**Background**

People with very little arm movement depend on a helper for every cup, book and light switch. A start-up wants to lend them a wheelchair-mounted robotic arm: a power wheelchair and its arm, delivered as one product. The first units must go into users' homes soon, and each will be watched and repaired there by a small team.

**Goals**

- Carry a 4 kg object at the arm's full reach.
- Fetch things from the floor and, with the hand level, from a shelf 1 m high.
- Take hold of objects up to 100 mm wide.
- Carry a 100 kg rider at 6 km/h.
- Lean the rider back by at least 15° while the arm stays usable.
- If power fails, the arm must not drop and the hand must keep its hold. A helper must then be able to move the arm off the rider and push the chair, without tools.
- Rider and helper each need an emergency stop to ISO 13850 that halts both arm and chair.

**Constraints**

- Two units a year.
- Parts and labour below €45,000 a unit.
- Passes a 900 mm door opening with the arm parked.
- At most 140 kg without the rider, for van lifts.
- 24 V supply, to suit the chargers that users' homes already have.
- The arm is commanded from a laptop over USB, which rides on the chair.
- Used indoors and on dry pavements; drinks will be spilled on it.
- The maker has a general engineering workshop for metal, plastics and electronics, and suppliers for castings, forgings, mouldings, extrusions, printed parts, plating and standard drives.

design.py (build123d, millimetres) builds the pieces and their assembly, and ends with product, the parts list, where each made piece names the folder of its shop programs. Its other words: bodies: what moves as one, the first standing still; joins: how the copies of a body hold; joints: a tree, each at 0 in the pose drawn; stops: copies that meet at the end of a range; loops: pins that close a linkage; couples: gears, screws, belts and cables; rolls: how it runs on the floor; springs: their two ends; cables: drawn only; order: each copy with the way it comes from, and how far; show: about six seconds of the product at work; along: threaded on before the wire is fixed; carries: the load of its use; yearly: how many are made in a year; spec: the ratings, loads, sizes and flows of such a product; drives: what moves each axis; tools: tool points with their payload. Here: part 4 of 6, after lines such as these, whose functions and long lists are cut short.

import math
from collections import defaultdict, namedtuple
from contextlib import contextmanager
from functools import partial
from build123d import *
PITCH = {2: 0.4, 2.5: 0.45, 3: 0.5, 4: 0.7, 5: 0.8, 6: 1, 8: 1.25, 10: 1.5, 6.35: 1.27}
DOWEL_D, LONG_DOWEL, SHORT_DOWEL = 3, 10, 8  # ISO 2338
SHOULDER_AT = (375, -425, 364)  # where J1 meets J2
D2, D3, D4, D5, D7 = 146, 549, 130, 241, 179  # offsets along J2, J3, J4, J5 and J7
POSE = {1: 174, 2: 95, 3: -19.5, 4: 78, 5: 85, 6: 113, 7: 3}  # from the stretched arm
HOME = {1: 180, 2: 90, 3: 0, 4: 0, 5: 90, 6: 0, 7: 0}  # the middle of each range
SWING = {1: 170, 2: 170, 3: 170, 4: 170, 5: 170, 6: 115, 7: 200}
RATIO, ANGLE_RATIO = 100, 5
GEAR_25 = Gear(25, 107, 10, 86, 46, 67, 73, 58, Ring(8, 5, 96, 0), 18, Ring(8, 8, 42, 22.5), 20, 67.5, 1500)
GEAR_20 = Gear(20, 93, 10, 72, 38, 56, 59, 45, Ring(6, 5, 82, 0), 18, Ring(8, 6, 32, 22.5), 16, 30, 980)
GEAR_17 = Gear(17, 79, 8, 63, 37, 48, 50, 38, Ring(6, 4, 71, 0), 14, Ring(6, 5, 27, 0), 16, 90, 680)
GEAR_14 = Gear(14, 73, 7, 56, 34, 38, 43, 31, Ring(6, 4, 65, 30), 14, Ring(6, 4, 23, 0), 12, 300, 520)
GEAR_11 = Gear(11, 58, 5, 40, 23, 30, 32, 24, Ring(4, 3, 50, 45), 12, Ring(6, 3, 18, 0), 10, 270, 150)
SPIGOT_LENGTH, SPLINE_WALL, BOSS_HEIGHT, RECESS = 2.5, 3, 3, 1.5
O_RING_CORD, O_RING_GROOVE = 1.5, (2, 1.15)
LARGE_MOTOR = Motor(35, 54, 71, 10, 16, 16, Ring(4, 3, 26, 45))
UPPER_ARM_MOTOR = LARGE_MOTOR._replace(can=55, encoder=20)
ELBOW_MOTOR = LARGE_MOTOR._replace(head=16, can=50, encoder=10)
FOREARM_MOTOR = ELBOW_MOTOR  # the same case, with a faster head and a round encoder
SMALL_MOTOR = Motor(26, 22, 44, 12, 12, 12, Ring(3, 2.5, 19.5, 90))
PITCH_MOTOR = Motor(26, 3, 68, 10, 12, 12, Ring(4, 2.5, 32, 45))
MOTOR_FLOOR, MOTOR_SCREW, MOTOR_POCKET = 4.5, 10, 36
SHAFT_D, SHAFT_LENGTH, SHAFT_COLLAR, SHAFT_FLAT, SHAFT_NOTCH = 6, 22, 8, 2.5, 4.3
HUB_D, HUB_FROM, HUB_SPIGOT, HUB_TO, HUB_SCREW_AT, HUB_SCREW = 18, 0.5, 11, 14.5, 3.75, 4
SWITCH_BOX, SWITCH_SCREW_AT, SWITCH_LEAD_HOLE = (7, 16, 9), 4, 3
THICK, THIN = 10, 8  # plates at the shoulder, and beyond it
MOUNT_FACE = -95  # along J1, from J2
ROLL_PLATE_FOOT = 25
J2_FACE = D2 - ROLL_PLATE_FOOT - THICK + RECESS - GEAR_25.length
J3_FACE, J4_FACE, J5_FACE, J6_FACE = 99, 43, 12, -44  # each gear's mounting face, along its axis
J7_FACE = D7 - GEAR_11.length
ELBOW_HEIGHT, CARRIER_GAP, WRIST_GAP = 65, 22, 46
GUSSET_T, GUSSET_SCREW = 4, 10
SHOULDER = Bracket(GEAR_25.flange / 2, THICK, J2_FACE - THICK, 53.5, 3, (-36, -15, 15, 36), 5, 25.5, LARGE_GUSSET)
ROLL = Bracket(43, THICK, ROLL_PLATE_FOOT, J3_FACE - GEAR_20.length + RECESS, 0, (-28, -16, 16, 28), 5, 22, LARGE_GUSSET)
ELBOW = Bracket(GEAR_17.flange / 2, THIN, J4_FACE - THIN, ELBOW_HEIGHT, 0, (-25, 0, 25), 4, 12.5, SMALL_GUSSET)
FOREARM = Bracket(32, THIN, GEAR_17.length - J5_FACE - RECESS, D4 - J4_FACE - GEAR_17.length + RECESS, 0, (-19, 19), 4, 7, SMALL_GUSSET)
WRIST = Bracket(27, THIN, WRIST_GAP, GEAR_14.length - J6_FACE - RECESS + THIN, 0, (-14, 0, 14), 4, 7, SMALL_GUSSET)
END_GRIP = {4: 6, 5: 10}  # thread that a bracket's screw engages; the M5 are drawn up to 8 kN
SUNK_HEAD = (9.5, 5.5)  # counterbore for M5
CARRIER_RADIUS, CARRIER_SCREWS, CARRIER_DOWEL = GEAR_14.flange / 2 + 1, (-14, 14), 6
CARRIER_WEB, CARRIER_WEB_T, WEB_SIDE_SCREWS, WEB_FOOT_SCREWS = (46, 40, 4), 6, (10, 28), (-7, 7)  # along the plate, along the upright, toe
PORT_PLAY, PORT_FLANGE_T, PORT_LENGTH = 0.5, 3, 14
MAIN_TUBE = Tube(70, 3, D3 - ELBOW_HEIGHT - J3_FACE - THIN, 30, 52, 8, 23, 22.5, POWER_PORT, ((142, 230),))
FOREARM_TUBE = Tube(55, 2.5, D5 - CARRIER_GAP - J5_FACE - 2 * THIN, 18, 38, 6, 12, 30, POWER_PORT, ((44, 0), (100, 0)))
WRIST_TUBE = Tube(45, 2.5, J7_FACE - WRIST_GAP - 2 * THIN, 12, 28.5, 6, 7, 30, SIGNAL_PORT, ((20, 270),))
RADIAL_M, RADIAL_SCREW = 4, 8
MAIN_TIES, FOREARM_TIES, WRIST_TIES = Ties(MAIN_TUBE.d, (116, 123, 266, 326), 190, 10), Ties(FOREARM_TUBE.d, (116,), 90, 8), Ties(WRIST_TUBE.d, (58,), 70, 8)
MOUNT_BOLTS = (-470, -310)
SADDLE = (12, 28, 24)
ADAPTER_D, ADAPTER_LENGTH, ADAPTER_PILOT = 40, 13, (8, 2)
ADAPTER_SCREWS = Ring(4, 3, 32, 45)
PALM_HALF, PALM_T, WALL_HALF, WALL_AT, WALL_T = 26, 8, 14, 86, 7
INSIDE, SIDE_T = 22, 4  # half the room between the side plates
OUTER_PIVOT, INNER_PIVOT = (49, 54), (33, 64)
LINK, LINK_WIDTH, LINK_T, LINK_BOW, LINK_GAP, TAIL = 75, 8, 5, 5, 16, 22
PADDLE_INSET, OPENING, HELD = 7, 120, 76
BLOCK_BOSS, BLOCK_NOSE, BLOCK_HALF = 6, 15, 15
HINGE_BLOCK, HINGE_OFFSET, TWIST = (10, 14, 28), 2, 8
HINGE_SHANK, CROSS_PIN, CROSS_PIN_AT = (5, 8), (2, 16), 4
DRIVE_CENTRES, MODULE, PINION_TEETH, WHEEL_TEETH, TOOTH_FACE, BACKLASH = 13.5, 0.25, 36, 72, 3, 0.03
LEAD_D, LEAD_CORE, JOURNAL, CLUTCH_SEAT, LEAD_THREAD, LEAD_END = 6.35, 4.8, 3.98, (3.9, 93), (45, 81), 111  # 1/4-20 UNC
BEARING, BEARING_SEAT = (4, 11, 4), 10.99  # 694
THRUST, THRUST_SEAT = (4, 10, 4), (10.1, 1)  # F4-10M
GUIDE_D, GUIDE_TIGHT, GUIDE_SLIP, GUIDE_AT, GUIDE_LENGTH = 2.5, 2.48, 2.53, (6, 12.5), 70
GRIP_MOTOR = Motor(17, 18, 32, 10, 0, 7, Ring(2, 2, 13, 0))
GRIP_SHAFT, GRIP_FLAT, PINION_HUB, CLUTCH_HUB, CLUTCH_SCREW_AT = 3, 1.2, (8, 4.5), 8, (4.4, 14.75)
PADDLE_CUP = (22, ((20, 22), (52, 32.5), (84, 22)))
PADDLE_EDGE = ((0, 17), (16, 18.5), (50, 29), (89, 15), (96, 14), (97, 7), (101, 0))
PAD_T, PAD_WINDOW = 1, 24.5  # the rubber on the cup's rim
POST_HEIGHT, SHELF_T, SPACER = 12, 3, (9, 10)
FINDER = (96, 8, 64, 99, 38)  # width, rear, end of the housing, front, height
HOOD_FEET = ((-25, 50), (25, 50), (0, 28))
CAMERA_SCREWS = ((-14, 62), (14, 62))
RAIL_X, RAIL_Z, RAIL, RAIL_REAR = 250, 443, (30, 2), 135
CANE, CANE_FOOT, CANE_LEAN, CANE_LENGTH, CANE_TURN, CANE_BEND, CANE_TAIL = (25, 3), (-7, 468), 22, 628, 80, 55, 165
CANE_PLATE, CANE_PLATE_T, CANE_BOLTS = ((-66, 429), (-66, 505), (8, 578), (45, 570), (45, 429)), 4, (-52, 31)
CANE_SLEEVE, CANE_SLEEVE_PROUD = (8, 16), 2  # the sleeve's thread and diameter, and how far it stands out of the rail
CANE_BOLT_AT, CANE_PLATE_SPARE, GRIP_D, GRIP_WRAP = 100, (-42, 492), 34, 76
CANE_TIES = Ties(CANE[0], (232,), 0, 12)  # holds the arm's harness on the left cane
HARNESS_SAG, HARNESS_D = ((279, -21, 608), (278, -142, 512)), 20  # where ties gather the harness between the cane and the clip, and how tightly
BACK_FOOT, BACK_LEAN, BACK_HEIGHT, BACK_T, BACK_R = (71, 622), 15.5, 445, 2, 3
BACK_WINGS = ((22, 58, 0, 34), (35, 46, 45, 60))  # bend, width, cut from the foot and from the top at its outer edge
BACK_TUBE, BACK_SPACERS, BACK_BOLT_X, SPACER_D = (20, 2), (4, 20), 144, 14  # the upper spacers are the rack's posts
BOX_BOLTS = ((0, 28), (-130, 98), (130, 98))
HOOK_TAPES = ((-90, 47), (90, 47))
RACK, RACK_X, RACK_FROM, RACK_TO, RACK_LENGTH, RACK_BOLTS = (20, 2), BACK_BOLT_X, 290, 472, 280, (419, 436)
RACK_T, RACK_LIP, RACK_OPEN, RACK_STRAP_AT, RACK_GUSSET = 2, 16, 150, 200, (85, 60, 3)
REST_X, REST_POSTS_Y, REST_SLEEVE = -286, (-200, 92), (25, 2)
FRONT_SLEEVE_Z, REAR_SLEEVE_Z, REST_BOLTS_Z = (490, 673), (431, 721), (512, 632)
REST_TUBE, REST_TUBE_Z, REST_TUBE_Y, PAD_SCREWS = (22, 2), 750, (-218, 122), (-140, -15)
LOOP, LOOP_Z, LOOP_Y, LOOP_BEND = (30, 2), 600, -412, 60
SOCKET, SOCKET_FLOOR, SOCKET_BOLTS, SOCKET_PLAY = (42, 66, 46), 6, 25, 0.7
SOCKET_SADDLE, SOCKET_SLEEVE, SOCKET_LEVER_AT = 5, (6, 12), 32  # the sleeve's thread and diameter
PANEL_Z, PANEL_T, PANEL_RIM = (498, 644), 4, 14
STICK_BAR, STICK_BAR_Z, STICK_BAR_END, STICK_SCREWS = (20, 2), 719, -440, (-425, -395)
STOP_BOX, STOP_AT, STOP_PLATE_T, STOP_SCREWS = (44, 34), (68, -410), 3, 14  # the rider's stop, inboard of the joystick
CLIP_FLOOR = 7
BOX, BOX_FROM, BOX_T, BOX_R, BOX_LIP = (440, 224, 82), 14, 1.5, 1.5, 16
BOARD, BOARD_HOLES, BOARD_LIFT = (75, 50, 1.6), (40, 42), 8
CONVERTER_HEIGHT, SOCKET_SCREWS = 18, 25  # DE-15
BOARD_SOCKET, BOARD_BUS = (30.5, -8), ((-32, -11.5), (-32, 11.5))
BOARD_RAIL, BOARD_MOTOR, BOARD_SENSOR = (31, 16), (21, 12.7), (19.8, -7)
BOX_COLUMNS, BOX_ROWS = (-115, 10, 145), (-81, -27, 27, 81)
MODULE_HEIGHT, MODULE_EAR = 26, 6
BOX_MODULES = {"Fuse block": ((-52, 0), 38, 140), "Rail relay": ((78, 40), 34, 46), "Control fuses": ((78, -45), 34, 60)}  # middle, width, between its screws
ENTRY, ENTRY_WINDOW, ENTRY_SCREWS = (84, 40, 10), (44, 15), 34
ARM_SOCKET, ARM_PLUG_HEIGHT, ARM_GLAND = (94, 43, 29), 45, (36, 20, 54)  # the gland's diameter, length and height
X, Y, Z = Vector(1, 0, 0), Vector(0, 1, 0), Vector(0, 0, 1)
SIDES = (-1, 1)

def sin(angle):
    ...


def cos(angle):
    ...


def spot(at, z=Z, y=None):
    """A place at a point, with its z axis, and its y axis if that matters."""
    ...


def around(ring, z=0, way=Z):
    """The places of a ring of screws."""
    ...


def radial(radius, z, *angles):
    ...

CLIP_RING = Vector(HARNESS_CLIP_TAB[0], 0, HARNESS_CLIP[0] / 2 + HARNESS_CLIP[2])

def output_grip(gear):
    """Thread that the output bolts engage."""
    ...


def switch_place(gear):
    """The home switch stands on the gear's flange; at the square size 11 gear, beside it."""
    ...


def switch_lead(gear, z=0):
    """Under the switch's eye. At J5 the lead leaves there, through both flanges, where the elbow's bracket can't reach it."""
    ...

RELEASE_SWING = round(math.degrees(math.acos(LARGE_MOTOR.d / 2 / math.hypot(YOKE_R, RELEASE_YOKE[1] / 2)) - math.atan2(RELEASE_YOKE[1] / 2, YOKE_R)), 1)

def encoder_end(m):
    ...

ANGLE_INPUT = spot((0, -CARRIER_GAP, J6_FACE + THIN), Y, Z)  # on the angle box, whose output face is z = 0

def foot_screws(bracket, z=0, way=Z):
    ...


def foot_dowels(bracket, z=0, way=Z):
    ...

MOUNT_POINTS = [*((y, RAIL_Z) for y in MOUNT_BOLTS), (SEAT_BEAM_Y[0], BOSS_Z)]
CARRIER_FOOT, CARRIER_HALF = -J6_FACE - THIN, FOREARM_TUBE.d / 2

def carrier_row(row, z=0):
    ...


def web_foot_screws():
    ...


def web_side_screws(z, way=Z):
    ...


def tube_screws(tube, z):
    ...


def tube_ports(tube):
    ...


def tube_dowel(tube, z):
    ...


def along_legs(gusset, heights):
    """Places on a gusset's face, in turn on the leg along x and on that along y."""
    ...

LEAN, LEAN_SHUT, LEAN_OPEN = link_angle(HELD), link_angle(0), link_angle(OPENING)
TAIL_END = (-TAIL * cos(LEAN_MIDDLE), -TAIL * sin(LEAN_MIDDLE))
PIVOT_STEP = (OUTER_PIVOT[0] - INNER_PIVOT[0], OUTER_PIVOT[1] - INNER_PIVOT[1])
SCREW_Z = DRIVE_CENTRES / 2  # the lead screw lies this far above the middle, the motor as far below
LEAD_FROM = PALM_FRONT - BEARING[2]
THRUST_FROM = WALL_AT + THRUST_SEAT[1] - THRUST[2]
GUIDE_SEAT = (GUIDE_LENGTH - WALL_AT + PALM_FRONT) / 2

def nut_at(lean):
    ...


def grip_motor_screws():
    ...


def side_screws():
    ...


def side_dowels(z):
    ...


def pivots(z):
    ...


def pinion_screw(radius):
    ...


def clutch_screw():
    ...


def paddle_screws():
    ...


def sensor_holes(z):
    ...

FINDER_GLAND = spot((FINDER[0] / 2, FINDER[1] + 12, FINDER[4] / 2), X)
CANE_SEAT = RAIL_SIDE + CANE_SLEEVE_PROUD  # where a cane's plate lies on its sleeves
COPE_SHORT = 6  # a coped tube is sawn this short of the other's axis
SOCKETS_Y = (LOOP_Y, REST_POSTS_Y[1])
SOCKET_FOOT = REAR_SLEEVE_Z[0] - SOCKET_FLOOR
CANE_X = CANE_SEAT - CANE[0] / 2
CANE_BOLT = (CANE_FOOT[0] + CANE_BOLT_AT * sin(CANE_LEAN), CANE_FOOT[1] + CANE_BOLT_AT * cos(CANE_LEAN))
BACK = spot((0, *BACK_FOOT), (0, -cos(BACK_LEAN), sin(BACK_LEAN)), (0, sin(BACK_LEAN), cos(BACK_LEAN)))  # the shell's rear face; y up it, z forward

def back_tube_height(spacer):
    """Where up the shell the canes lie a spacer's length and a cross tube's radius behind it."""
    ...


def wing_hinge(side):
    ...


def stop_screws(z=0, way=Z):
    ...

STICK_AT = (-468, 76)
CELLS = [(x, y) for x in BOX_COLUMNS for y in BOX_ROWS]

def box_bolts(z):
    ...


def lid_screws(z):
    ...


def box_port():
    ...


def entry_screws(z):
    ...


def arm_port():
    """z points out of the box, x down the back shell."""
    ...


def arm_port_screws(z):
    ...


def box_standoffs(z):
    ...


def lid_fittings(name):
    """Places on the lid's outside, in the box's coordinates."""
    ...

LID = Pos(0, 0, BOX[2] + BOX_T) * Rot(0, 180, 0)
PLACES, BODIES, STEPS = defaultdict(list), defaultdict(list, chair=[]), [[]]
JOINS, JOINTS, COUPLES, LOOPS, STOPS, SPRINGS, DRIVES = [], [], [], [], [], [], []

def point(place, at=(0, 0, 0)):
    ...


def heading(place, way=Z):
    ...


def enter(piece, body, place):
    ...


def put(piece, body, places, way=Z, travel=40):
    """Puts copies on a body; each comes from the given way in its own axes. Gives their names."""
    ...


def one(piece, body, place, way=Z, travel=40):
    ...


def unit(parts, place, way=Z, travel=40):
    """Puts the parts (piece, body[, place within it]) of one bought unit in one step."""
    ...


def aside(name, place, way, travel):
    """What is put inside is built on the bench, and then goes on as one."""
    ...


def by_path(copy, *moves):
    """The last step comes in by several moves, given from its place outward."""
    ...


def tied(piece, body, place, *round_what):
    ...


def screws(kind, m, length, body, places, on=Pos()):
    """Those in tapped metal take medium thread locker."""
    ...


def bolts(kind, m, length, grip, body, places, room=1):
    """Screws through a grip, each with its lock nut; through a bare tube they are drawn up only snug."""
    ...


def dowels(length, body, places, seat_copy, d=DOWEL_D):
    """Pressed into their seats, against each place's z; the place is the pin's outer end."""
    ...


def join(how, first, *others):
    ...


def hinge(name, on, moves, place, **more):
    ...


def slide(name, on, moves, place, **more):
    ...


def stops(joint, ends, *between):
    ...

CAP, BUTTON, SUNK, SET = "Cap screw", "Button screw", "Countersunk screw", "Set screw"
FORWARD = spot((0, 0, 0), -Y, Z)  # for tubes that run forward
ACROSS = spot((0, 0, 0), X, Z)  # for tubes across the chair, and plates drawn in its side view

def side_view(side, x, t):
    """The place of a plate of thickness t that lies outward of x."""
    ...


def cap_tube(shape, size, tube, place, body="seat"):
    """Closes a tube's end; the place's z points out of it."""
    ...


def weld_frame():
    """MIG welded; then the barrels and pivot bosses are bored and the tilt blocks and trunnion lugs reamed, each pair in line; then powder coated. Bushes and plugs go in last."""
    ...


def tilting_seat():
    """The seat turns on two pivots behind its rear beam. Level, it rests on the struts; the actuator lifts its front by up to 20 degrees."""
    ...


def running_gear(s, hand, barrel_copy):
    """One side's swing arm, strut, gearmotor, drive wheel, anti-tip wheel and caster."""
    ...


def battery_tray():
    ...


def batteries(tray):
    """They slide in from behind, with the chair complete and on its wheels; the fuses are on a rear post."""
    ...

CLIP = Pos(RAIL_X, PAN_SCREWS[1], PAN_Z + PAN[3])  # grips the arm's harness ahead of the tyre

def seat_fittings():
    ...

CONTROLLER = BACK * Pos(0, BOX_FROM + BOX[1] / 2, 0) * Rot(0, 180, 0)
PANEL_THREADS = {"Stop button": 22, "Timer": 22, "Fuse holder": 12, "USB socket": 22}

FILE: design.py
def controller():
    with aside("controller", CONTROLLER, Z, 100):
        box = one("Controller box", "seat", CONTROLLER)
        cells = [CONTROLLER * Pos(*cell, 0) for cell in CELLS]
        join("press", box, *put("Standoff M3x8", "seat", [CONTROLLER * s for s in box_standoffs(0)], -Z, 12))
        join("press", box, *put("Clinch nut M5", "seat", [CONTROLLER * s for s in box_bolts(BOX_T)], Z, 5))
        join("press", box, *put("Clinch nut M3", "seat", [CONTROLLER * s * Rot(180, 0, 0) for s in lid_screws(BOX[2] - BOX_T)], Z, 5))
        one("Cable entry", "seat", CONTROLLER * box_port(), Z, 10)
        bolts(BUTTON, 5, 20, ENTRY[2] + BOX_T, "seat", [CONTROLLER * box_port() * s for s in entry_screws(ENTRY[2])])
        one("Arm socket", "seat", CONTROLLER * arm_port(), Z, 20)
        bolts(BUTTON, 4, 12, 4 + BOX_T, "seat", [CONTROLLER * arm_port() * s for s in arm_port_screws(4)], BOX_LIP)
        one("Arm plug", "seat", CONTROLLER * arm_port(), Z, 20)
        put("Servo board", "seat", [cell * Pos(0, 0, BOARD_LIFT) for cell in cells[:-2]], Z, 80)
        for name, (at, *_) in BOX_MODULES.items():
            one(name, "seat", CONTROLLER * Pos(*at, BOARD_LIFT), Z, 80)
        one("Serial converter", "seat", cells[-2] * Pos(0, 0, BOARD_LIFT), Z, 80)
        one("Logic converter", "seat", cells[-1] * Pos(0, 0, BOARD_LIFT), Z, 80)
        screws(BUTTON, 3, 6, "seat", box_standoffs(BOARD_LIFT + BOARD[2]), CONTROLLER)
        with aside("lid", CONTROLLER, Z, 90):
            lid = one("Box lid", "seat", CONTROLLER * LID)
            join("glue", lid, *put("Lid seal", "seat", [CONTROLLER * Rot(0, 0, turn) * Pos(0, BOX[1] / 2 + BOX_R, 0) for turn in (0, 180)], -Y, 10))
            for name, d in PANEL_THREADS.items():
                put(name, "seat", [CONTROLLER * s for s in lid_fittings(name)])
                put(f"Panel nut M{d}", "seat", [CONTROLLER * s * Pos(0, 0, -BOX_T) * Rot(180, 0, 0) for s in lid_fittings(name)])
        screws(BUTTON, 3, 6, "seat", lid_screws(BOX[2] + BOX_T), CONTROLLER)
    put("Dished washer M5", "seat", [BACK * Pos(*at, BACK_T) for at in BOX_BOLTS])
    screws(BUTTON, 5, 10, "seat", [Pos(*at, BACK_T + 2) for at in BOX_BOLTS], BACK)


def cane_foot(side):
    return spot((side * CANE_X, *CANE_FOOT), (0, sin(CANE_LEAN), cos(CANE_LEAN)), (0, cos(CANE_LEAN), -sin(CANE_LEAN)))


def backrest():
    feet = {s: cane_foot(s) for s in SIDES}
    with aside("canes", Pos(), Z, 60):  # MIG welded
        canes = [one("Cane", "seat", feet[-1])]
        tubes = put("Back tube", "seat", [BACK * spot((0, back_tube_height(s), -s - BACK_TUBE[0] / 2), X, Y) for s in BACK_SPACERS])
        canes.append(one("Cane", "seat", feet[1], X))
        for s, cane in zip(SIDES, canes):
            join("weld", cane, *tubes, one("Cane plate", "seat", side_view(s, CANE_SEAT, CANE_PLATE_T), Z * s))
    for s, cane in zip(SIDES, canes):
        washers = [spot((s * (CANE_SEAT + CANE_PLATE_T), y, RAIL_Z), X * s) for y in CANE_BOLTS]
        put("Washer M8", "seat", washers, Z, 20)
        screws(CAP, CANE_SLEEVE[0], 20, "seat", [place * Pos(0, 0, 1.6) for place in washers])  # 20 kN each on bare steel: friction holds 250 N m a side, a hard lean gives 125
        for at, length, grip in ((CANE_BOLT, 40, CANE[0]), (CANE_PLATE_SPARE, 12, 0)):
            bolts(CAP, 6, length, CANE_PLATE_T + grip, "seat", [spot((s * (CANE_SEAT + CANE_PLATE_T), *at), X * s)])
        handle = enter("Cane grip", "seat", feet[s] * Pos(0, 0, CANE_LENGTH) * Rot(-CANE_TURN, 0, 0) * Pos(0, 0, CANE_TAIL))
        STEPS[-1].append({"put": [handle], "along": cane})
        join("glue", cane, handle)
    put("Back spacer", "seat", [BACK * Pos(s * BACK_BOLT_X, back_tube_height(BACK_SPACERS[0]), -BACK_SPACERS[0]) for s in SIDES])
    with aside("laptop rack", BACK, Y, 220):  # TIG welded
        rack = BACK * spot((0, RACK_TO + RACK[0], 0), Y, -Z)
        tray = one("Rack tray", "seat", rack)
        for s in SIDES:
            beam = BACK * spot((s * RACK_X, RACK_TO + RACK[0] / 2, 0), -Z, Y)
            rail = one("Rack rail", "seat", beam, -Y)
            post = one("Rack post", "seat", BACK * spot((s * RACK_X, 0, -RACK[0] / 2), Y, Z), -Z)
            join("weld", rail, tray, post)
            join("weld", one("Rack gusset", "seat", rack * spot((s * (RACK_X + RACK[0] / 2) + (s > 0) * RACK_GUSSET[2], 0, 0), -X, -Z), Z * -s), rail, post)
            for end in (Pos(0, 0, RACK_LENGTH), Rot(180, 0, 0)):
                cap_tube("Square", RACK, rail, beam * end)
    tied("Laptop strap", "seat", rack * Pos(0, RACK_STRAP_AT, 0), tray)
    with aside("back shell", BACK, Z, 100):
        shell = one("Back shell", "seat", BACK)
        join("glue", shell, one("Top trim", "seat", BACK, Y, 15), one("Foot trim", "seat", BACK, -Y, 15))
    for spacer, length in zip(BACK_SPACERS, (35, 50)):
        bolts(CAP, 6, length, BACK_T + spacer + BACK_TUBE[0], "seat", [BACK * Pos(s * BACK_BOLT_X, back_tube_height(spacer), BACK_T) for s in SIDES])
    bend = Pos(0, 0, BACK_T + BACK_R) * Rot(0, -BACK_WINGS[0][0], 0) * Pos(BACK_WINGS[0][1] / 2, 0, -BACK_R)
    join("glue", shell, *put("Short hook tape", "seat", [BACK * Pos(*at, BACK_T) for at in HOOK_TAPES]))
    join("glue", shell, *put("Long hook tape", "seat", [BACK * Pos(0, 285, 0) * wing_hinge(s).location * bend * Rot(0, 0, 90) for s in SIDES]))
    controller()
    screws(BUTTON, 5, 16, "seat", [BACK * Pos(s * RACK_X, y, BACK_T) for s in SIDES for y in RACK_BOLTS])
    for z in CANE_TIES.heights:
        tied("Cane cable tie", "seat", feet[1] * Pos(0, 0, z), canes[1])


STICK_TOP = Pos(REST_X, 0, STICK_BAR_Z + STICK_BAR[0] / 2 + STOP_PLATE_T)


def armrest():
    sockets = [Pos(REST_X, y, SOCKET_FOOT) for y in SOCKETS_Y]
    for name, socket in zip(("Front socket", "Rear socket"), sockets):
        one(name, "seat", socket, -X)
        screws(CAP, 6, 60, "seat", [socket * spot((-SOCKET[0] / 2, s * SOCKET_BOLTS, RAIL_Z - SOCKET_FOOT), -X) for s in SIDES])
    posts = [Pos(REST_X, y, 0) for y in REST_POSTS_Y]
    with aside("armrest", Pos(), Z, 60):  # MIG welded
        front = one("Front sleeve", "seat", posts[0])
        join("weld", front, one("Rest loop", "seat", spot((REST_X, REST_POSTS_Y[0] - COPE_SHORT, LOOP_Z), -Y, -Z)))
        cap_tube("Round", REST_SLEEVE, front, posts[0] * spot((0, 0, FRONT_SLEEVE_Z[0]), -Z))
        with aside("armrest top", Pos(), Z, 80):
            tube = one("Rest tube", "seat", Pos(REST_X, 0, REST_TUBE_Z) * FORWARD)
            stems = put("Rest stem", "seat", posts, -Z)
            join("weld", tube, *stems)
            bar = one("Stick bar", "seat", Pos(REST_X, 0, STICK_BAR_Z) * FORWARD)
            join("weld", stems[0], bar)
            cap_tube("Square", STICK_BAR, bar, spot((REST_X, STICK_BAR_END, STICK_BAR_Z), -Y, Z))
            for y, way in zip(REST_TUBE_Y, (-Y, Y)):
                cap_tube("Round", REST_TUBE, tube, spot((REST_X, y, REST_TUBE_Z), way))
        one("Rear sleeve", "seat", posts[1], -Z, 120)
        outside = REST_X - REST_SLEEVE[0] / 2
        one("Side panel", "seat", spot((outside, REST_POSTS_Y[1], 0), -X, Z))
        bolts(BUTTON, 5, 35, PANEL_T + REST_SLEEVE[0], "seat", [spot((outside - PANEL_T, y, z), -X) for y in REST_POSTS_Y for z in REST_BOLTS_Z])
        one("Arm pad", "seat", Pos(REST_X, 0, REST_TUBE_Z + REST_TUBE[0] / 2))
        one("Pad clip", "seat", Pos(REST_X, 0, REST_TUBE_Z), -Z, 15)
        for y, length, under in zip(PAD_SCREWS, (30, 40), (0, CLIP_FLOOR)):
            screws(BUTTON, 5, length, "seat", [spot((REST_X, y, REST_TUBE_Z - REST_TUBE[0] / 2 - under), -Z)])
        with aside("rider's stop", STICK_TOP, Z, 40):
            one("Stop plate", "seat", STICK_TOP * Pos(0, 0, -STOP_PLATE_T))
            unit([("Stop box", "seat"), ("Stop head", "seat", Pos(*STOP_AT, STOP_BOX[1]))], STICK_TOP)
            screws(BUTTON, 4, 10, "seat", stop_screws(-STOP_PLATE_T, -Z), STICK_TOP)
        unit([("Joystick case", "seat"), ("Joystick", "seat", Pos(0, STICK_AT[0], STICK_AT[1] - 3))], STICK_TOP)
        screws(BUTTON, 5, 30, "seat", [spot((REST_X, y, STICK_BAR_Z - STICK_BAR[0] / 2), -Z) for y in STICK_SCREWS])
    by_path("@armrest", (0, 0, 44), (-100, 0, 0))
    put("Clamp lever", "seat", [socket * spot((-size[0] / 2, 0, SOCKET_LEVER_AT), -X, Y) for socket, size in zip(sockets, (LOOP, REST_SLEEVE))], Z, 15)


# ---------------------------------------------------------------- arm

LINKS = ("seat", "shoulder", "roll bracket", "upper arm", "elbow", "forearm", "wrist", "hand")
AXES = [None, Pos(SHOULDER_AT) * Rot(0, 90, 0) * Rot(0, 0, POSE[1])]  # each link's frame, z along its joint
for n, distance in enumerate((0, D2, D3, D4, D5, 0), 2):
    AXES.append(AXES[-1] * Pos(0, 0, distance) * Rot(90 if n % 2 else -90, 0, 0) * Rot(0, 0, POSE[n]))

# Each gear's mounting face; z points to its output.
FACES = {1: spot((SHOULDER_AT[0] + MOUNT_FACE, *SHOULDER_AT[1:]), X, Z), 2: AXES[1] * spot((0, J2_FACE, 0), Y, Z),
         3: AXES[3] * spot((0, 0, J3_FACE), -Z, -Y), 4: AXES[3] * spot((0, J4_FACE, D3), Y, Z),
         5: AXES[5] * spot((0, 0, J5_FACE), -Z, -Y), 6: AXES[5] * spot((0, J6_FACE, D5), -Y, Z), 7: AXES[6] * spot((0, -J7_FACE, 0), -Y, Z)}
GEARS = {1: GEAR_25, 2: GEAR_25, 3: GEAR_20, 4: GEAR_17, 5: GEAR_17, 6: GEAR_14, 7: GEAR_11}
# The plate on each gear's output; z points to the gear.
OUTPUTS = {1: AXES[1] * spot((0, 0, MOUNT_FACE + GEAR_25.length - RECESS), -Z, -Y), 2: AXES[2] * spot((0, 0, D2 - ROLL_PLATE_FOOT - THICK), -Z, Y),
           3: AXES[2] * spot((0, -ROLL.upright, D2), -Y, Z), 4: AXES[4] * spot((0, 0, D4 - FOREARM.upright), -Z, -Y),
           5: AXES[4] * spot((0, FOREARM.base, D4), -Y, Z), 6: AXES[6] * spot((0, 0, THIN - WRIST.upright), Z, Y), 7: AXES[7] * spot((0, 0, D7 - RECESS), -Z, Y)}
RATINGS = {1: (108, 140, 54), 2: (108, 140, 54), 3: (43, 70, 42), 4: (34, 46, 54), 5: (21.6, 36, 84), 6: (19.5, 25, 94), 7: (6.6, 6.6, 84)}  # N m, N m, deg/s
TURNED_ROUND = (3, 5)  # their gear and motor ride in the tube that they turn

MOTORS = {1: LARGE_MOTOR, 2: LARGE_MOTOR, 3: UPPER_ARM_MOTOR, 4: ELBOW_MOTOR, 5: FOREARM_MOTOR, 6: SMALL_MOTOR, 7: SMALL_MOTOR}  # J6: the face of its angle box
MOTOR_TURN = {1: 270, 2: 0, 3: 40, 4: 270}  # where the encoder's socket points
# Without power, a helper bears the arm and holds one of three levers: they free the shoulder's two axes and the elbow, and so lift the arm off the rider.
RELEASE_TURN = {1: -60, 2: 90, 4: 0}  # where each lever points


def carrier(n):
    return LINKS[n if n in TURNED_ROUND else n - 1]


def motor_face(n):
    return FACES[n] * Pos(0, 0, -THIN)


def joint_drive(n):
    """Motor with its brake, hub, wave generator, seal, gear and home switch, on the plate that is already there."""
    gear, face, body, rotor = GEARS[n], FACES[n], carrier(n), f"J{n} rotor"
    output, motor = LINKS[n - 1 if n in TURNED_ROUND else n], MOTORS[n]
    release, yoke = f"J{n} release", Rot(0, 0, RELEASE_TURN.get(n, 0)) * Pos(0, 0, -motor.head - motor.brake / 2)
    if n < 5:
        kind = {3: "Upper arm", 4: "Elbow"}.get(n, "Large")
        parts = [(f"{kind} gearhead", body), (f"{kind} motor shaft", rotor), (f"{kind} motor", body, Rot(0, 0, MOTOR_TURN[n])), (f"{kind} brake", body, Rot(*yoke.orientation))]
        parts += [(f"{kind} brake lever", release, yoke)] if n in RELEASE_TURN else []
    elif n == 6:
        parts = [("Angle box", body), ("Angle box output", rotor), ("Angle box input", "J6 motor", ANGLE_INPUT)]
    else:
        kind = "Forearm" if n == 5 else "Small"
        parts = [(f"{kind} gearmotor", body), (f"{kind} motor shaft", rotor), (f"{kind} brake", body)]
    case, shaft, *rest = by = unit(parts, motor_face(n), -Z, 60)  # on liquid gasket, which closes the grease space round its pilot and screws
    screws(CAP, motor.screws.m, MOTOR_SCREW, body, around(motor.screws, MOTOR_FLOOR), motor_face(n))
    with aside(f"J{n} input", face, Z, 20):  # pressed on the bench, to spare the motor's bearings
        hub, wave = one("Input hub", rotor, face), one(f"Wave generator {gear.size}", rotor, face, Z, 20)
    join("press", hub, wave)
    screws(SET, HUB_SCREW, 6, rotor, radial(SHAFT_FLAT + 6, HUB_SCREW_AT, 0), face)
    one(f"O-ring {gear.size}", body, face * Pos(0, 0, O_RING_GROOVE[1] / 2), Z, 20)
    turn = face.inverse() * OUTPUTS[n] * Rot(0, 180, 0) * Pos(0, 0, RECESS - gear.length)
    flexspline = unit([(f"Gear housing {gear.size}", body), (f"Gear output {gear.size}", output, turn)], face, Z, 30)[1]
    screws(CAP, gear.screws.m, gear.screw_length, body, around(gear.screws, gear.thick), face)
    one("Home switch", body, face * switch_place(gear), Z, 40)
    screws(BUTTON, 3, 12, body, [switch_place(gear) * Pos(0, SWITCH_SCREW_AT, SWITCH_BOX[2])], face)
    if n == 6:
        pitch = motor_face(n) * ANGLE_INPUT * Pos(0, 0, -THIN)
        by = unit([("Pitch motor", body), ("Pitch motor shaft", "J6 motor"), ("Pitch brake", body)], pitch, -Z, 40)
        screws(CAP, PITCH_MOTOR.screws.m, 16, body, around(PITCH_MOTOR.screws, -PITCH_MOTOR.head, -Z), pitch)
        hinge("J6 motor", body, "J6 motor", pitch)
        COUPLES.append({"follows": "J6 motor", "drive": rotor, "ratio": ANGLE_RATIO, "between": [rest[0], shaft], "unit": True})
    if n in RELEASE_TURN:
        brake, lever = rest[-2:]
        hinge(release, body, release, motor_face(n) * yoke * ACROSS, range=[-RELEASE_SWING, RELEASE_SWING], holds_by=[lever, brake])
        stops(release, (-RELEASE_SWING, RELEASE_SWING), lever, brake)
    middle = HOME[n] - POSE[n]
    hinge(f"J{n}", LINKS[n - 1], LINKS[n], Pos(face.position) * Rot(*AXES[n].orientation), range=[middle - SWING[n], middle + SWING[n]])
    hinge(rotor, body, rotor, face)
    COUPLES.append({"follows": rotor, "drive": f"J{n}", "ratio": RATIO if n == 6 else -RATIO, "between": [wave, flexspline], "unit": True})
    DRIVES.append({"joint": f"J{n}", "by": by[:2], **dict(zip(("rated", "peak", "speed"), RATINGS[n])), "brake": True})


def output_bolts(n, body):
    gear = GEARS[n]
    depth = RECESS + gear.bolt_length - output_grip(gear)
    screws(BUTTON if gear is GEAR_17 else CAP, gear.bolts.m, gear.bolt_length, body, around(gear.bolts, -depth, -Z), OUTPUTS[n])


def brace(bracket, body, base, name, upright, outward=1):
    """Dowels in the base, the upright on them, the screws at its foot, and both gussets. outward: 1 if the upright's z = 0 face is the bracket's outside."""
    outside = 0 if outward > 0 else -bracket.t
    dowels(LONG_DOWEL, body, [upright * s for s in foot_dowels(bracket, outside + outward * (LONG_DOWEL / 2 - bracket.t), Z * outward)], base)
    copy = one(name, body, upright, Z * outward)
    sunk, length = (SUNK_HEAD[1], 14) if bracket is SHOULDER else (0, bracket.t + END_GRIP[bracket.m])
    screws(CAP if bracket.m == 5 else BUTTON, bracket.m, length, body, foot_screws(bracket, outside - sunk, Z * outward), upright)
    for s in SIDES:
        web = upright * spot((s * bracket.radius, bracket.lip - bracket.upright, outside), X * s, Y if s * outward > 0 else Z * -outward)
        for pin, seat_copy in zip(along_legs(bracket.gusset, bracket.gusset.dowels), (base, copy) if s * outward > 0 else (copy, base)):
            dowels(SHORT_DOWEL, body, [web * pin], seat_copy)
        one(bracket.gusset.name, body, web, Z, 20)
        screws(BUTTON, 4, GUSSET_SCREW, body, along_legs(bracket.gusset, bracket.gusset.holes), web)
    return copy


def port_flanges(tube):
    """Where each socket's flange meets the tube's bore."""
    inside = math.sqrt((tube.d / 2 - tube.wall) ** 2 - (tube.port.flange / 2) ** 2)
    return [radial(inside, z, angle)[0] for z, angle in tube.ports]


def fix_tube(tube, body, place, z, plug_copy):
    """The dowel and the screws at one end."""
    dowels(SHORT_DOWEL, body, [place * s for s in tube_dowel(tube, z)], plug_copy)
    screws(BUTTON, RADIAL_M, RADIAL_SCREW, body, tube_screws(tube, z), place)


def fit_tube(name, tube, body, place, plug_copy):
    """The motors' sockets go into a tube on their pigtails; then it slides over the plug at its first end."""
    with aside(name.lower(), place, Z, 260):
        copy = one(name, body, place)
        for flange_at, port in reversed(list(zip(port_flanges(tube), tube_ports(tube)))):
            inward, down = Vector(heading(place * port, -Z)), Vector(heading(place, -Z))
            by_path(one(tube.port.name, body, place * flange_at), inward * (PORT_LENGTH + 2), down * (port.position.Z + tube.port.flange))
            one(f"Panel nut M{tube.port.m}", body, place * port, Z, PORT_LENGTH)
    fix_tube(tube, body, place, tube.inset, plug_copy)
    return copy


def close_tube(tube, body, place, plug_copy):
    fix_tube(tube, body, place, tube.length - tube.inset, plug_copy)


def pitch_carrier():
    """The bracket that closes the forearm and carries the J6 gear."""
    upright = one("Carrier upright", "forearm", FORE * spot((0, 0, FOREARM_TUBE.length), -Z, Y))
    dowels(LONG_DOWEL, "forearm", [FACES[6] * s for s in carrier_row((-CARRIER_DOWEL, CARRIER_DOWEL), LONG_DOWEL / 2 - THIN)], upright)
    one("Carrier plate", "forearm", FACES[6])
    screws(SUNK, 4, THIN + END_GRIP[4], "forearm", carrier_row(CARRIER_SCREWS), FACES[6])
    for s in SIDES:
        web = FACES[6] * spot((s * CARRIER_HALF + (s > 0) * CARRIER_WEB_T, -CARRIER_GAP - THIN, -THIN), -X, -Z)
        one("Carrier gusset", "forearm", web, Z * -s, 20)
        screws(BUTTON, 4, CARRIER_WEB_T + END_GRIP[4], "forearm", web_side_screws((s < 0) * CARRIER_WEB_T, Z * -s), web)
    screws(SUNK, 3, THIN + 6, "forearm", web_foot_screws(), FACES[6])
    return upright


MAIN = AXES[3] * Pos(0, 0, J3_FACE + THIN)
FORE = AXES[5] * Pos(0, 0, J5_FACE + THIN)
WRIST_END = AXES[6] * spot((0, -WRIST_GAP - THIN, 0), -Y, Z)


def arm():
    for y in MOUNT_BOLTS:
        one("Mount saddle", "seat", Pos(RAIL_X, y + SADDLE[2] / 2, RAIL_Z) * FORWARD, X)
    with aside("mount", Pos(), X, 200):
        one("Mount plate", "seat", FACES[1])
        joint_drive(1)
    washers = [spot((SHOULDER_AT[0] + MOUNT_FACE, *at), X, Z) for at in MOUNT_POINTS]
    put("Washer M8", "seat", washers, Z, 20)
    screws(CAP, 8, 35, "seat", [place * Pos(0, 0, 1.6) for place in washers])  # 20 N m: 12 kN each, against a pull of 2 kN

    base = one("Shoulder base", "shoulder", OUTPUTS[1], -Z)
    output_bolts(1, "shoulder")
    brace(SHOULDER, "shoulder", base, "Shoulder upright", FACES[2])
    joint_drive(2)

    with aside("upper arm", AXES[2], Z, 80):
        end = one("Upper arm flange", "upper arm", FACES[3])
        joint_drive(3)
        base = one("Roll base", "roll bracket", OUTPUTS[3], -Z)
        output_bolts(3, "roll bracket")
        brace(ROLL, "roll bracket", base, "Roll upright", OUTPUTS[2])
        main = fit_tube("Main tube", MAIN_TUBE, "upper arm", MAIN, end)
        base = one("Elbow base", "upper arm", MAIN * spot((0, 0, MAIN_TUBE.length), -Z, -Y), -Z)
        close_tube(MAIN_TUBE, "upper arm", MAIN, base)
    output_bolts(2, "roll bracket")

    brace(ELBOW, "upper arm", base, "Elbow upright", FACES[4])
    joint_drive(4)
    base = one("Forearm base", "elbow", OUTPUTS[4], -Z)
    output_bolts(4, "elbow")
    brace(FOREARM, "elbow", base, "Forearm upright", OUTPUTS[5], -1)

    with aside("forearm", AXES[5], Z, 80):
        end = one("Forearm flange", "forearm", FACES[5])
        joint_drive(5)
        join("press", end, one("Lead grommet", "forearm", FACES[5] * switch_lead(GEAR_17, -GEAR_17.thick - THIN), -Z, 20))
        fore = fit_tube("Forearm tube", FOREARM_TUBE, "forearm", FORE, end)
        with aside("pitch drive", FORE, Z, 110):
            end = pitch_carrier()
            joint_drive(6)
        close_tube(FOREARM_TUBE, "forearm", FORE, end)
    output_bolts(5, "elbow")

    base = one("Wrist base", "wrist", OUTPUTS[6], -Z)
    output_bolts(6, "wrist")
    end = brace(WRIST, "wrist", base, "Wrist upright", WRIST_END)
    wrist = fit_tube("Wrist tube", WRIST_TUBE, "wrist", WRIST_END, end)
    with aside("roll drive", FACES[7], Z, 110):
        end = one("Wrist flange", "wrist", FACES[7])
        joint_drive(7)
    close_tube(WRIST_TUBE, "wrist", WRIST_END, end)

    for name, ties, body, place, tube in (("Main", MAIN_TIES, "upper arm", MAIN, main), ("Forearm", FOREARM_TIES, "forearm", FORE, fore), ("Wrist", WRIST_TIES, "wrist", WRIST_END, wrist)):
        for z in ties.heights:
            tied(f"{name} cable tie", body, place * Pos(0, 0, z) * Rot(0, 0, ties.angle), tube)


# ---------------------------------------------------------------- gripper

HAND = AXES[7] * spot((0, 0, D7), Y, Z)
TIP = (INNER_PIVOT[0] + LINK * sin(LEAN), INNER_PIVOT[1] + LINK * cos(LEAN))
CUP_Y = TIP[1] + BLOCK_NOSE + 1 + PADDLE_CUP[1][1][0]
GLASS_Y = TIP[1] + BLOCK_NOSE + 1 + PADDLE_EDGE[2][0]
STACK = INSIDE + SIDE_T + POST_HEIGHT  # the lower shelf's underside
FINDER_Z = STACK + SHELF_T + SPACER[1]
CAMERA_Z = FINDER_Z + FINDER[4] + SPACER[1] + SHELF_T


def along(y, z=0):
    """A place in the hand whose z points forward."""
    return HAND * spot((0, y, z), Y, Z)


def finger(hand, half):
    """One doubled parallelogram; half is the hand's frame, turned over for the other side."""
    block_at = half * Pos(*TIP, 0)
    body = {"Inner link": f"{hand} inner links", "Outer link": f"{hand} outer links"}
    roots = {"Inner link": half * Pos(*INNER_PIVOT, 0) * Rot(0, 0, -LEAN), "Outer link": half * Pos(*OUTER_PIVOT, 0) * Rot(0, 0, -LEAN)}
    with aside(f"{hand} finger", half, X, 60):
        finger_block = one("Finger block", f"{hand} finger", block_at)
        seats = [block_at * Pos(*at, 0) * spot((0, 0, s * BLOCK_HALF), Z * -s) for at in ((0, 0), PIVOT_STEP) for s in SIDES]
        join("press", finger_block, *put("Bush", f"{hand} finger", seats, -Z, 10))
        for link, root in roots.items():
            one("Tip pin", body[link], root * Pos(0, LINK, 0), Z, 50)
            lower = one(link, body[link], root * Pos(0, 0, -LINK_GAP - LINK_T / 2), -Z, 15)
            pins = [one("Pivot post", body[link], root, Z, 20)]
            if link == "Inner link":
                pins.append(one("Drive pin", body[link], root * Pos(*TAIL_END, 0), Z, 20))
            upper = one(link, body[link], root * Pos(0, 0, LINK_GAP + LINK_T / 2), Z, 15)
            join("press", lower, *pins)
            join("press", upper, *pins)
            put("Lock nut M3", body[link], [root * spot((0, LINK, s * (LINK_GAP + LINK_T)), Z * s) for s in SIDES], Z, 8)
            hinge(body[link], "hand", body[link], root)
        twist = block_at * spot((HINGE_OFFSET, BLOCK_NOSE, 0), Y, -Z)
        leaves = unit([("Hinge pin", f"{hand} finger"), ("Hinge leaf", f"{hand} paddle")], twist, Z, 15)
        dowels(CROSS_PIN[1], f"{hand} finger", [block_at * spot((-BLOCK_BOSS, BLOCK_NOSE - CROSS_PIN_AT, 0), -X)], finger_block, CROSS_PIN[0])
        face = block_at * spot((-PADDLE_INSET, BLOCK_NOSE + 1, 0), X, Z)
        paddle = one("Paddle", f"{hand} paddle", face, -Z, 15)
        screws(SUNK, 3, 10, f"{hand} paddle", paddle_screws(), face)
        join("glue", paddle, one("Paddle pad", f"{hand} paddle", face * Pos(0, 0, -PAD_T), -Z, 15))
    hinge(f"{hand} finger", body["Inner link"], f"{hand} finger", block_at)
    hinge(f"{hand} paddle", f"{hand} finger", f"{hand} paddle", twist, range=[-TWIST, TWIST], holds_by=leaves)
    LOOPS.append({"between": [body["Outer link"], f"{hand} finger"], "at": point(block_at, (*PIVOT_STEP, 0)), "axis": heading(half)})
    LOOPS.append({"between": ["pull nut", body["Inner link"]], "type": "slot", "at": point(roots["Inner link"], (*TAIL_END, 0)), "axis": heading(half), "along": heading(half, X)})


def gripper():
    one("Tool adapter", "hand", OUTPUTS[7] * Rot(0, 180, 0) * Pos(0, 0, RECESS))
    output_bolts(7, "hand")
    palm, wall, screw_axis = along(ADAPTER_LENGTH), along(WALL_AT), along(0, SCREW_Z)
    base = one("Gripper base", "hand", palm)
    screws(CAP, 3, PALM_T + 6, "hand", around(ADAPTER_SCREWS, PALM_T), palm)
    rings = [("Bearing outer ring", "hand"), ("Bearing inner ring", "lead screw")]
    rear = unit(rings, along(LEAD_FROM, SCREW_Z), Z, 10)
    join("press", base, rear[0], guide := one("Guide pin", "hand", palm * Pos(*GUIDE_AT, PALM_T - GUIDE_SEAT), Z, 10))
    with aside("lead screw", screw_axis, Z, 80):
        screw = one("Lead screw", "lead screw", screw_axis)
        nut = one("Pull nut", "pull nut", HAND * Pos(0, nut_at(LEAN), 0), Y, 60)
    with aside("gear wall", wall, Z, 80):
        gear_wall = one("Gear wall", "hand", wall)
        front = unit(rings, along(WALL_AT + WALL_T - BEARING[2], SCREW_Z), Z, 10)
        thrust = unit([("Thrust housing washer", "hand", Pos(0, 0, THRUST[2] / 2)), ("Thrust shaft washer", "lead screw")], along(THRUST_FROM, SCREW_Z), -Z, 10)
        motor = unit([("Gripper motor", "hand"), ("Gripper motor shaft", "gripper motor")], along(WALL_AT, -SCREW_Z), -Z, 20)
        screws(CAP, 2, 8, "hand", [s * Pos(0, 0, -3) for s in grip_motor_screws()], wall)
        pinion = one("Pinion", "gripper motor", along(WALL_AT + WALL_T + 0.5, -SCREW_Z), Z, 10)
        screws(SET, 2, 3, "gripper motor", pinion_screw(GRIP_FLAT + 3), along(WALL_AT + WALL_T + 0.5, -SCREW_Z))
    with aside("clutch", screw_axis, Z, 30):
        clutch = one("Slip clutch", "lead screw", along(WALL_AT + WALL_T + 0.5, SCREW_Z))
        wheel = one("Spur wheel", "lead screw", along(WALL_AT + WALL_T + 0.5, SCREW_Z) * Rot(0, 0, 180 / WHEEL_TEETH - 90), -Z, 10)
    screws(CAP, 2, 8, "lead screw", [clutch_screw()], along(WALL_AT + WALL_T + 0.5, SCREW_Z))
    join("press", gear_wall, front[0])
    join("glue", gear_wall, thrust[0])
    join("glue", screw, rear[1], front[1], thrust[1])  # retaining compound
    join("press", wheel, clutch)
    join("clamp", clutch, screw)
    shut, wide = (round(nut_at(lean) - nut_at(LEAN), 2) for lean in (LEAN_SHUT, LEAN_OPEN))
    slide("gripper", "hand", "pull nut", screw_axis, range=[shut, wide])
    hinge("lead screw", "hand", "lead screw", screw_axis)
    hinge("gripper motor", "hand", "gripper motor", along(WALL_AT, -SCREW_Z))
    stops("gripper", [wide], nut, gear_wall)
    COUPLES.append({"follows": "lead screw", "drive": "gripper", "ratio": -360 / PITCH[LEAD_D], "between": [screw, nut]})
    COUPLES.append({"follows": "gripper motor", "drive": "lead screw", "ratio": -WHEEL_TEETH / PINION_TEETH, "between": [pinion, wheel]})
    # At the nut: the motor's 0.05 and 0.13 N m, through the spur pair at 90% and the lead screw at 27%.
    DRIVES.append({"joint": "gripper", "by": motor, "rated": 120, "peak": 310, "speed": 6})
    finger("near", HAND)
    finger("far", HAND * Rot(0, 180, 0))
    for way, half in (("lower", HAND * Rot(0, 180, 0)), ("upper", HAND)):
        for cross, pin in zip((base, gear_wall), side_dowels(INSIDE + SIDE_T)):
            dowels(SHORT_DOWEL, "hand", [half * pin], cross)
        with aside(f"{way} side plate", half, Z, 20):
            side = one("Side plate", "hand", half * Pos(0, 0, INSIDE))
            join("press", side, *put("Bush", "hand", [half * p for p in pivots(INSIDE)], -Z, 10))
        screws(BUTTON, 3, 8, "hand", side_screws(), half * Pos(0, 0, INSIDE))

    put("Sensor post", "hand", [HAND * s for s in sensor_holes(INSIDE + SIDE_T)], Z, 10)
    one("Sensor shelf", "hand", HAND * Pos(0, 0, STACK))
    put("Sensor spacer", "hand", [HAND * s for s in sensor_holes(STACK + SHELF_T)])
    unit([("Range finder", "hand"), ("Range finder front", "hand"), ("Range finder window", "hand"), ("Range finder cap", "hand", FINDER_GLAND)], HAND * Pos(0, 0, FINDER_Z))
    put("Sensor spacer", "hand", [HAND * s for s in sensor_holes(FINDER_Z + FINDER[4])])
    one("Sensor shelf", "hand", HAND * Pos(0, 0, CAMERA_Z - SHELF_T))
    screws(CAP, 4, 70, "hand", sensor_holes(CAMERA_Z), HAND)
    unit([("Camera", "hand"), ("Camera plug", "hand")], HAND * Pos(0, 0, CAMERA_Z))
    screws(BUTTON, 3, 10, "hand", [Pos(*at, CAMERA_Z + 6.1) for at in CAMERA_SCREWS], HAND)
    one("Camera hood", "hand", HAND * Pos(0, 0, CAMERA_Z), Z, 60)
    put("Button screw M3x6", "hand", [HAND * Pos(*at, CAMERA_Z + 3) for at in HOOD_FEET], Z, 60)
    one("Wine glass", "glass", HAND * Pos(0, GLASS_Y, 0), Z, 200)
    slide("glass", "hand", "glass", HAND * Pos(0, GLASS_Y, 0), range=[0, 200], loose=True)
    return base


with aside("frame", Pos(), Z, 10):
    BARRELS = weld_frame()
WHEELS = running_gear(-1, "right", BARRELS[-1]) + running_gear(1, "left", BARRELS[1])
TRAY = battery_tray()
tilting_seat()
seat_fittings()
backrest()
armrest()
arm()
PALM = gripper()
batteries(TRAY)


# ================================================================ cables

CABLES = []
RED, GREY_LEAD = "red rubber", "grey rubber"
# Where each strand lies in a bundle, in cable pitches.
PACKING = [(0, 0)] + [(cos(a), sin(a)) for a in range(0, 360, 60)] + [(1.75 * cos(a), 1.75 * sin(a)) for a in (30, 90, 150)]


def via(body, place, *spots):
    return [(body, (place * Pos(at)).position) for at in spots]


def on_chair(*spots):
    return via("chair", Pos(), *spots)


def on_seat(*spots):
    return via("seat", Pos(), *spots)


def round_tube(body, place, *spots):
    """Points given as (radius, angle, distance along the tube)."""
    return via(body, place, *((r * cos(a), r * sin(a), z) for r, a, z in spots))


def under_ties(body, place, ties, heights):
    return round_tube(body, place, *((ties.d / 2 + ties.bundle - 0.5, ties.angle, z + step) for z in heights for step in (-6, 6)))


def headings(way):
    runs = [(b - a).normalized() for (_, a), (_, b) in zip(way, way[1:])]
    return [(a + b).normalized() for a, b in zip(runs[:1] + runs, runs + runs[-1:])]


def strand(way, index, pitch):
    """One cable's share of a bundle's way."""
    side, out = Vector(1, 2, 3), []
    for (body, at), onward in zip(way, headings(way)):
        side = (side - onward * side.dot(onward)).normalized()
        out.append((body, at + (side * PACKING[index][0] + onward.cross(side) * PACKING[index][1]) * pitch))
    return out


def cable(d, way, finish="black rubber"):
    points = [[body, [round(v, 1) for v in at], [round(v, 3) for v in onward]] for (body, at), onward in zip(way, headings(way))]
    CABLES.append({"d": d, "finish": finish, "through": points})


def in_box(*spots):
    return via("seat", CONTROLLER, *spots)


BOARD_TOP, LANE_Z, TERMINAL_Z = BOARD_LIFT + BOARD[2], 42, BOX[2] + BOX_T - 28
CONVERTER_TOP, MODULE_TOP = BOARD_LIFT + CONVERTER_HEIGHT, BOARD_LIFT + MODULE_HEIGHT


def on_board(index, at, z=BOARD_TOP):
    return CELLS[index][0] + at[0], CELLS[index][1] + at[1], z


def on_module(name, x, y):
    """A wire's last two points, at a terminal of a fuse block or the relay."""
    (cx, cy), *_ = BOX_MODULES[name]
    return in_box((cx + x, cy + y, MODULE_TOP + 12), (cx + x, cy + y, MODULE_TOP))


def out_of_port(slot):
    return via("seat", CONTROLLER * box_port(), *((6 * (slot // 2) - 12, 6 * (slot % 2) - 3, z) for z in (-14, 10)))


def into_socket(slot):
    return via("seat", CONTROLLER * arm_port(), *((14 * (slot // 2) - 28, 12 * (slot % 2) - 12, z) for z in (-26, -10)))


def from_board(index, plug, out):
    """From a board's plug over the other boards, to the box's cable entry or its socket for the arm."""
    x, y, z = on_board(index, plug, CONVERTER_TOP if index >= len(CELLS) - 2 else BOARD_TOP)
    lane, exit_y = y + 6 * (index // len(BOX_ROWS)), (CONTROLLER.inverse() * Pos(out[0][1])).position.Y
    return in_box((x, y, z), (x - 1, y, LANE_Z - 8), (x - 16, lane, LANE_Z), (-165, (lane + 2 * exit_y) / 3, LANE_Z)) + out


def motor_socket(n):
    motor = MOTORS[n]
    return via(carrier(n), motor_face(n) * Rot(0, 0, MOTOR_TURN[n]), *((0, y, -motor.brake - encoder_end(motor) + motor.encoder / 2) for y in (40, 22)))


def home_switch(n):
    if n == 5:
        return via(carrier(n), FACES[n] * switch_lead(GEARS[n]), *((0, 0, z - GEARS[n].thick) for z in (-THIN - 6, -THIN)), (0, 0, 0))
    return via(carrier(n), FACES[n] * switch_place(GEARS[n]), *((x, -SWITCH_SCREW_AT, SWITCH_BOX[2] / 2) for x in (12, SWITCH_BOX[0] / 2)))


def tube_socket(body, place, tube, index=0):
    """The last two points of a cable that is plugged into a tube."""
    return via(body, place * port_flanges(tube)[index], (0, 0, PORT_LENGTH + 16), (0, 0, PORT_LENGTH - 5))


def roll_loop(lift):
    return round_tube("wrist", WRIST_END, (38 + lift / 2, 36, 86), (61 + lift, 21, 101), (75 + lift, 41, 107), (43 + lift, 70, 86), (33 + lift, 117, 93))

def arm_cables():
    # The harness is tied to the left cane and gripped by the clip on the seat rail, so what hangs over the tyre has no slack.
    # Slack: a loop outboard of the shoulder for J1 to J3, one round the elbow for J4 and J5, one inside the wrist for J6, one behind the sensors for J7.
    gland = via("seat", CONTROLLER * arm_port(), *((-ARM_SOCKET[0] / 2 - ARM_GLAND[1] - step, 0, ARM_GLAND[2]) for step in (0, 26)))
    cane = gland + on_seat((285, 221, 885), (305, 249, 859), (310, 212, 784), (308, 142, 752), (285, 86, 721)) + under_ties("seat", cane_foot(1), CANE_TIES, CANE_TIES.heights)[::-1]
    seat_edge = cane + on_seat((280, 44, 642), *HARNESS_SAG, (275, -205, 481)) + via("seat", CLIP * Pos(CLIP_RING), (0, 8, 0), (0, -8, 0)) + on_seat((282, -312, 488), (300, -368, 493), (338, -424, 484))
    shoulder = on_seat((392, -458, 490), (440, -452, 498), (476, -440, 462), (478, -452, 410), (456, -494, 398), (442, -522, 440)) + round_tube("upper arm", MAIN, (66, 212, 8), (50, 196, 68))
    first_tie, last_tie = (under_ties("upper arm", MAIN, MAIN_TIES, (z,)) for z in (sum(MAIN_TIES.heights[:2]) / 2, MAIN_TIES.heights[2]))
    elbow = round_tube("upper arm", MAIN, (72, 184, 326), (104, 186, 392)) + via("elbow", Pos(), (426, -584, 962), (386, -624, 1012), (314, -638, 1020))
    forearm = round_tube("forearm", FORE, (52, 90, 50)) + under_ties("forearm", FORE, FOREARM_TIES, FOREARM_TIES.heights)
    wrist = (round_tube("forearm", FORE, (48, 75, 150), (73, 35, 140), (89, -10, 134)) + round_tube("wrist", WRIST_END, (64, -26, 35), (47, 19, 26), (34, 53, 39))
             + under_ties("wrist", WRIST_END, WRIST_TIES, WRIST_TIES.heights))
    to_tube = seat_edge + shoulder + first_tie
    to_forearm = to_tube + last_tie + elbow + forearm
    trunk = to_forearm + wrist
    # Each cable: its board, diameter, the part of the bundle that it shares, and its way from there. Those that plug into a tube pass its tie first.
    tails = {
        "J1": (0, 6, cane, on_seat((282, 36, 630), (280, -25, 575), (279, -79, 516), (278, -108, 462), (262, -132, 418), (226, -200, 412), (184, -280, 404), (158, -322, 384), (144, -357, 369)) + motor_socket(1)),
        "J2": (1, 6, seat_edge, on_seat((384, -446, 477), (432, -430, 448), (458, -386, 404)) + via("shoulder", motor_face(2), (0, 80, -127)) + motor_socket(2)),
        "J3": (2, 6, to_tube, round_tube("upper arm", MAIN, (48, 189, 165), (76, 214, 191), (88, 228, 165)) + tube_socket("upper arm", MAIN, MAIN_TUBE)),
        "J4": (3, 6, to_tube + last_tie, under_ties("upper arm", MAIN, MAIN_TIES, MAIN_TIES.heights[3:]) + round_tube("upper arm", MAIN, (56, 202, 375), (84, 215, 423)) + motor_socket(4)),
        "J5": (4, 5, to_forearm, round_tube("forearm", FORE, (37, 83, 144), (42, 56, 148), (49, 35, 127), (56, 34, 93), (73, 11, 59)) + tube_socket("forearm", FORE, FOREARM_TUBE)),
        "J6": (5, 5, to_forearm, round_tube("forearm", FORE, (42, 80, 145), (62, 44, 142), (72, 12, 112)) + tube_socket("forearm", FORE, FOREARM_TUBE, 1)),
        "J7": (6, 4, trunk, round_tube("wrist", WRIST_END, (31, 48, 78), (30, 6, 74), (32, -44, 62), (49, -77, 51), (58, -87, 33)) + tube_socket("wrist", WRIST_END, WRIST_TUBE)),
        "gripper": (7, 4, trunk, roll_loop(0) + via("hand", HAND, (40, -12, 26), (48, 12, 2), (32, 30, -6), (GRIP_MOTOR.d / 2, 31, -SCREW_Z))),
        "range finder": (7, 4, trunk, roll_loop(5) + via("hand", HAND, (24, -18, FINDER_Z + 8), (24, -4, FINDER_Z + 22), (24, FINDER[1], FINDER_Z + 24))),
        "camera": (10, 4, trunk, roll_loop(10) + via("hand", HAND, (22, -20, CAMERA_Z - 22), (29, -14, CAMERA_Z + 8), (29, 2, CAMERA_Z + 14))),
    }
    ways = {}
    for slot, (name, (board, d, shared, tail)) in enumerate(tails.items()):
        ways[name] = strand(trunk, len(tails) - 1 - slot, 5.2)[:len(shared)] + tail
        cable(d, ways[name])
        for plug_at in {"range finder": [BOARD_SENSOR], "camera": [BOARD_SOCKET]}.get(name, [BOARD_SOCKET, BOARD_MOTOR]):
            cable(4, from_board(board, plug_at, into_socket(slot)))
    gathered = [way for name, way in ways.items() if name != "J1"]
    for i, ((_, at), onward) in enumerate(zip(trunk, headings(trunk))):
        if tuple(at) in HARNESS_SAG:
            middle = sum((way[i][1] for way in gathered), Vector()) / len(gathered)
            STEPS[-1].append({"put": [enter("Harness cable tie", "seat", spot(middle, onward, X))], "in_place": "tied"})
    # The pigtails from the tubes' sockets to their motors.
    for body, place, tube, index, way in (("upper arm", MAIN, MAIN_TUBE, 0, ((22, 0, 0),)), ("forearm", FORE, FOREARM_TUBE, 0, ((18.3, 0, 2), (18.3, 0, 6), (18.3, 0, 14), (18.8, 0, 24), (16, 0, 28))),
                                          ("forearm", FORE, FOREARM_TUBE, 1, ((16.5, 0, 6), (16.5, 0, 10), (11.5, 0, 15))), ("wrist", WRIST_END, WRIST_TUBE, 0, ((11.5, 0, 0),))):
        z, angle = tube.ports[index]
        cable(tube.port.pigtail, via(body, place * port_flanges(tube)[index], (0, 0, -PORT_FLANGE_T)) + round_tube(body, place * Pos(0, 0, z) * Rot(0, 0, angle), *way))
    # Each home switch's lead breaks out of its axis's cable, on the link that carries the switch.
    leads = {1: (len(cane) + 3, on_seat((284, -190, 438), (293, -290, 418), (297, -384, 434))), 2: (-3, via("shoulder", motor_face(2), (0, 78, -40))),
             3: (-3, round_tube("upper arm", MAIN, (60, 246, 140), (39, 256, 100), (39, 264, 40), (56, 290, 2))), 4: (-3, via("upper arm", motor_face(4), (42, 40, -40), (10, 60, 0))),
             5: (-3, round_tube("forearm", FORE, (56, -24, 56), (35, -62, 40), (35, -90, 24))), 6: (-3, round_tube("forearm", FORE, (44, -12, 120), (48, -36, 160))),
             7: (-3, round_tube("wrist", WRIST_END, (42, 280, 66)))}
    for n, (breakout, way) in leads.items():
        cable(2, [ways[f"J{n}"][breakout]] + way + home_switch(n))


def terminal(name, index=0, shift=0):
    """The wire's last two points, at the back of a fitting in the lid."""
    x, y, _ = lid_fittings(name)[index].position
    return in_box((x + 3 * shift, y, TERMINAL_Z - 10), (x + shift, y, TERMINAL_Z))


def laid(start, end):
    """Between the last two points at two terminals, level over the boards."""
    (body, a), (_, b) = start[0], end[0]
    step = (b - a).normalized() * min(16, (b - a).length / 3)
    return start[::-1] + [(body, a + step), (body, b - step)] + end
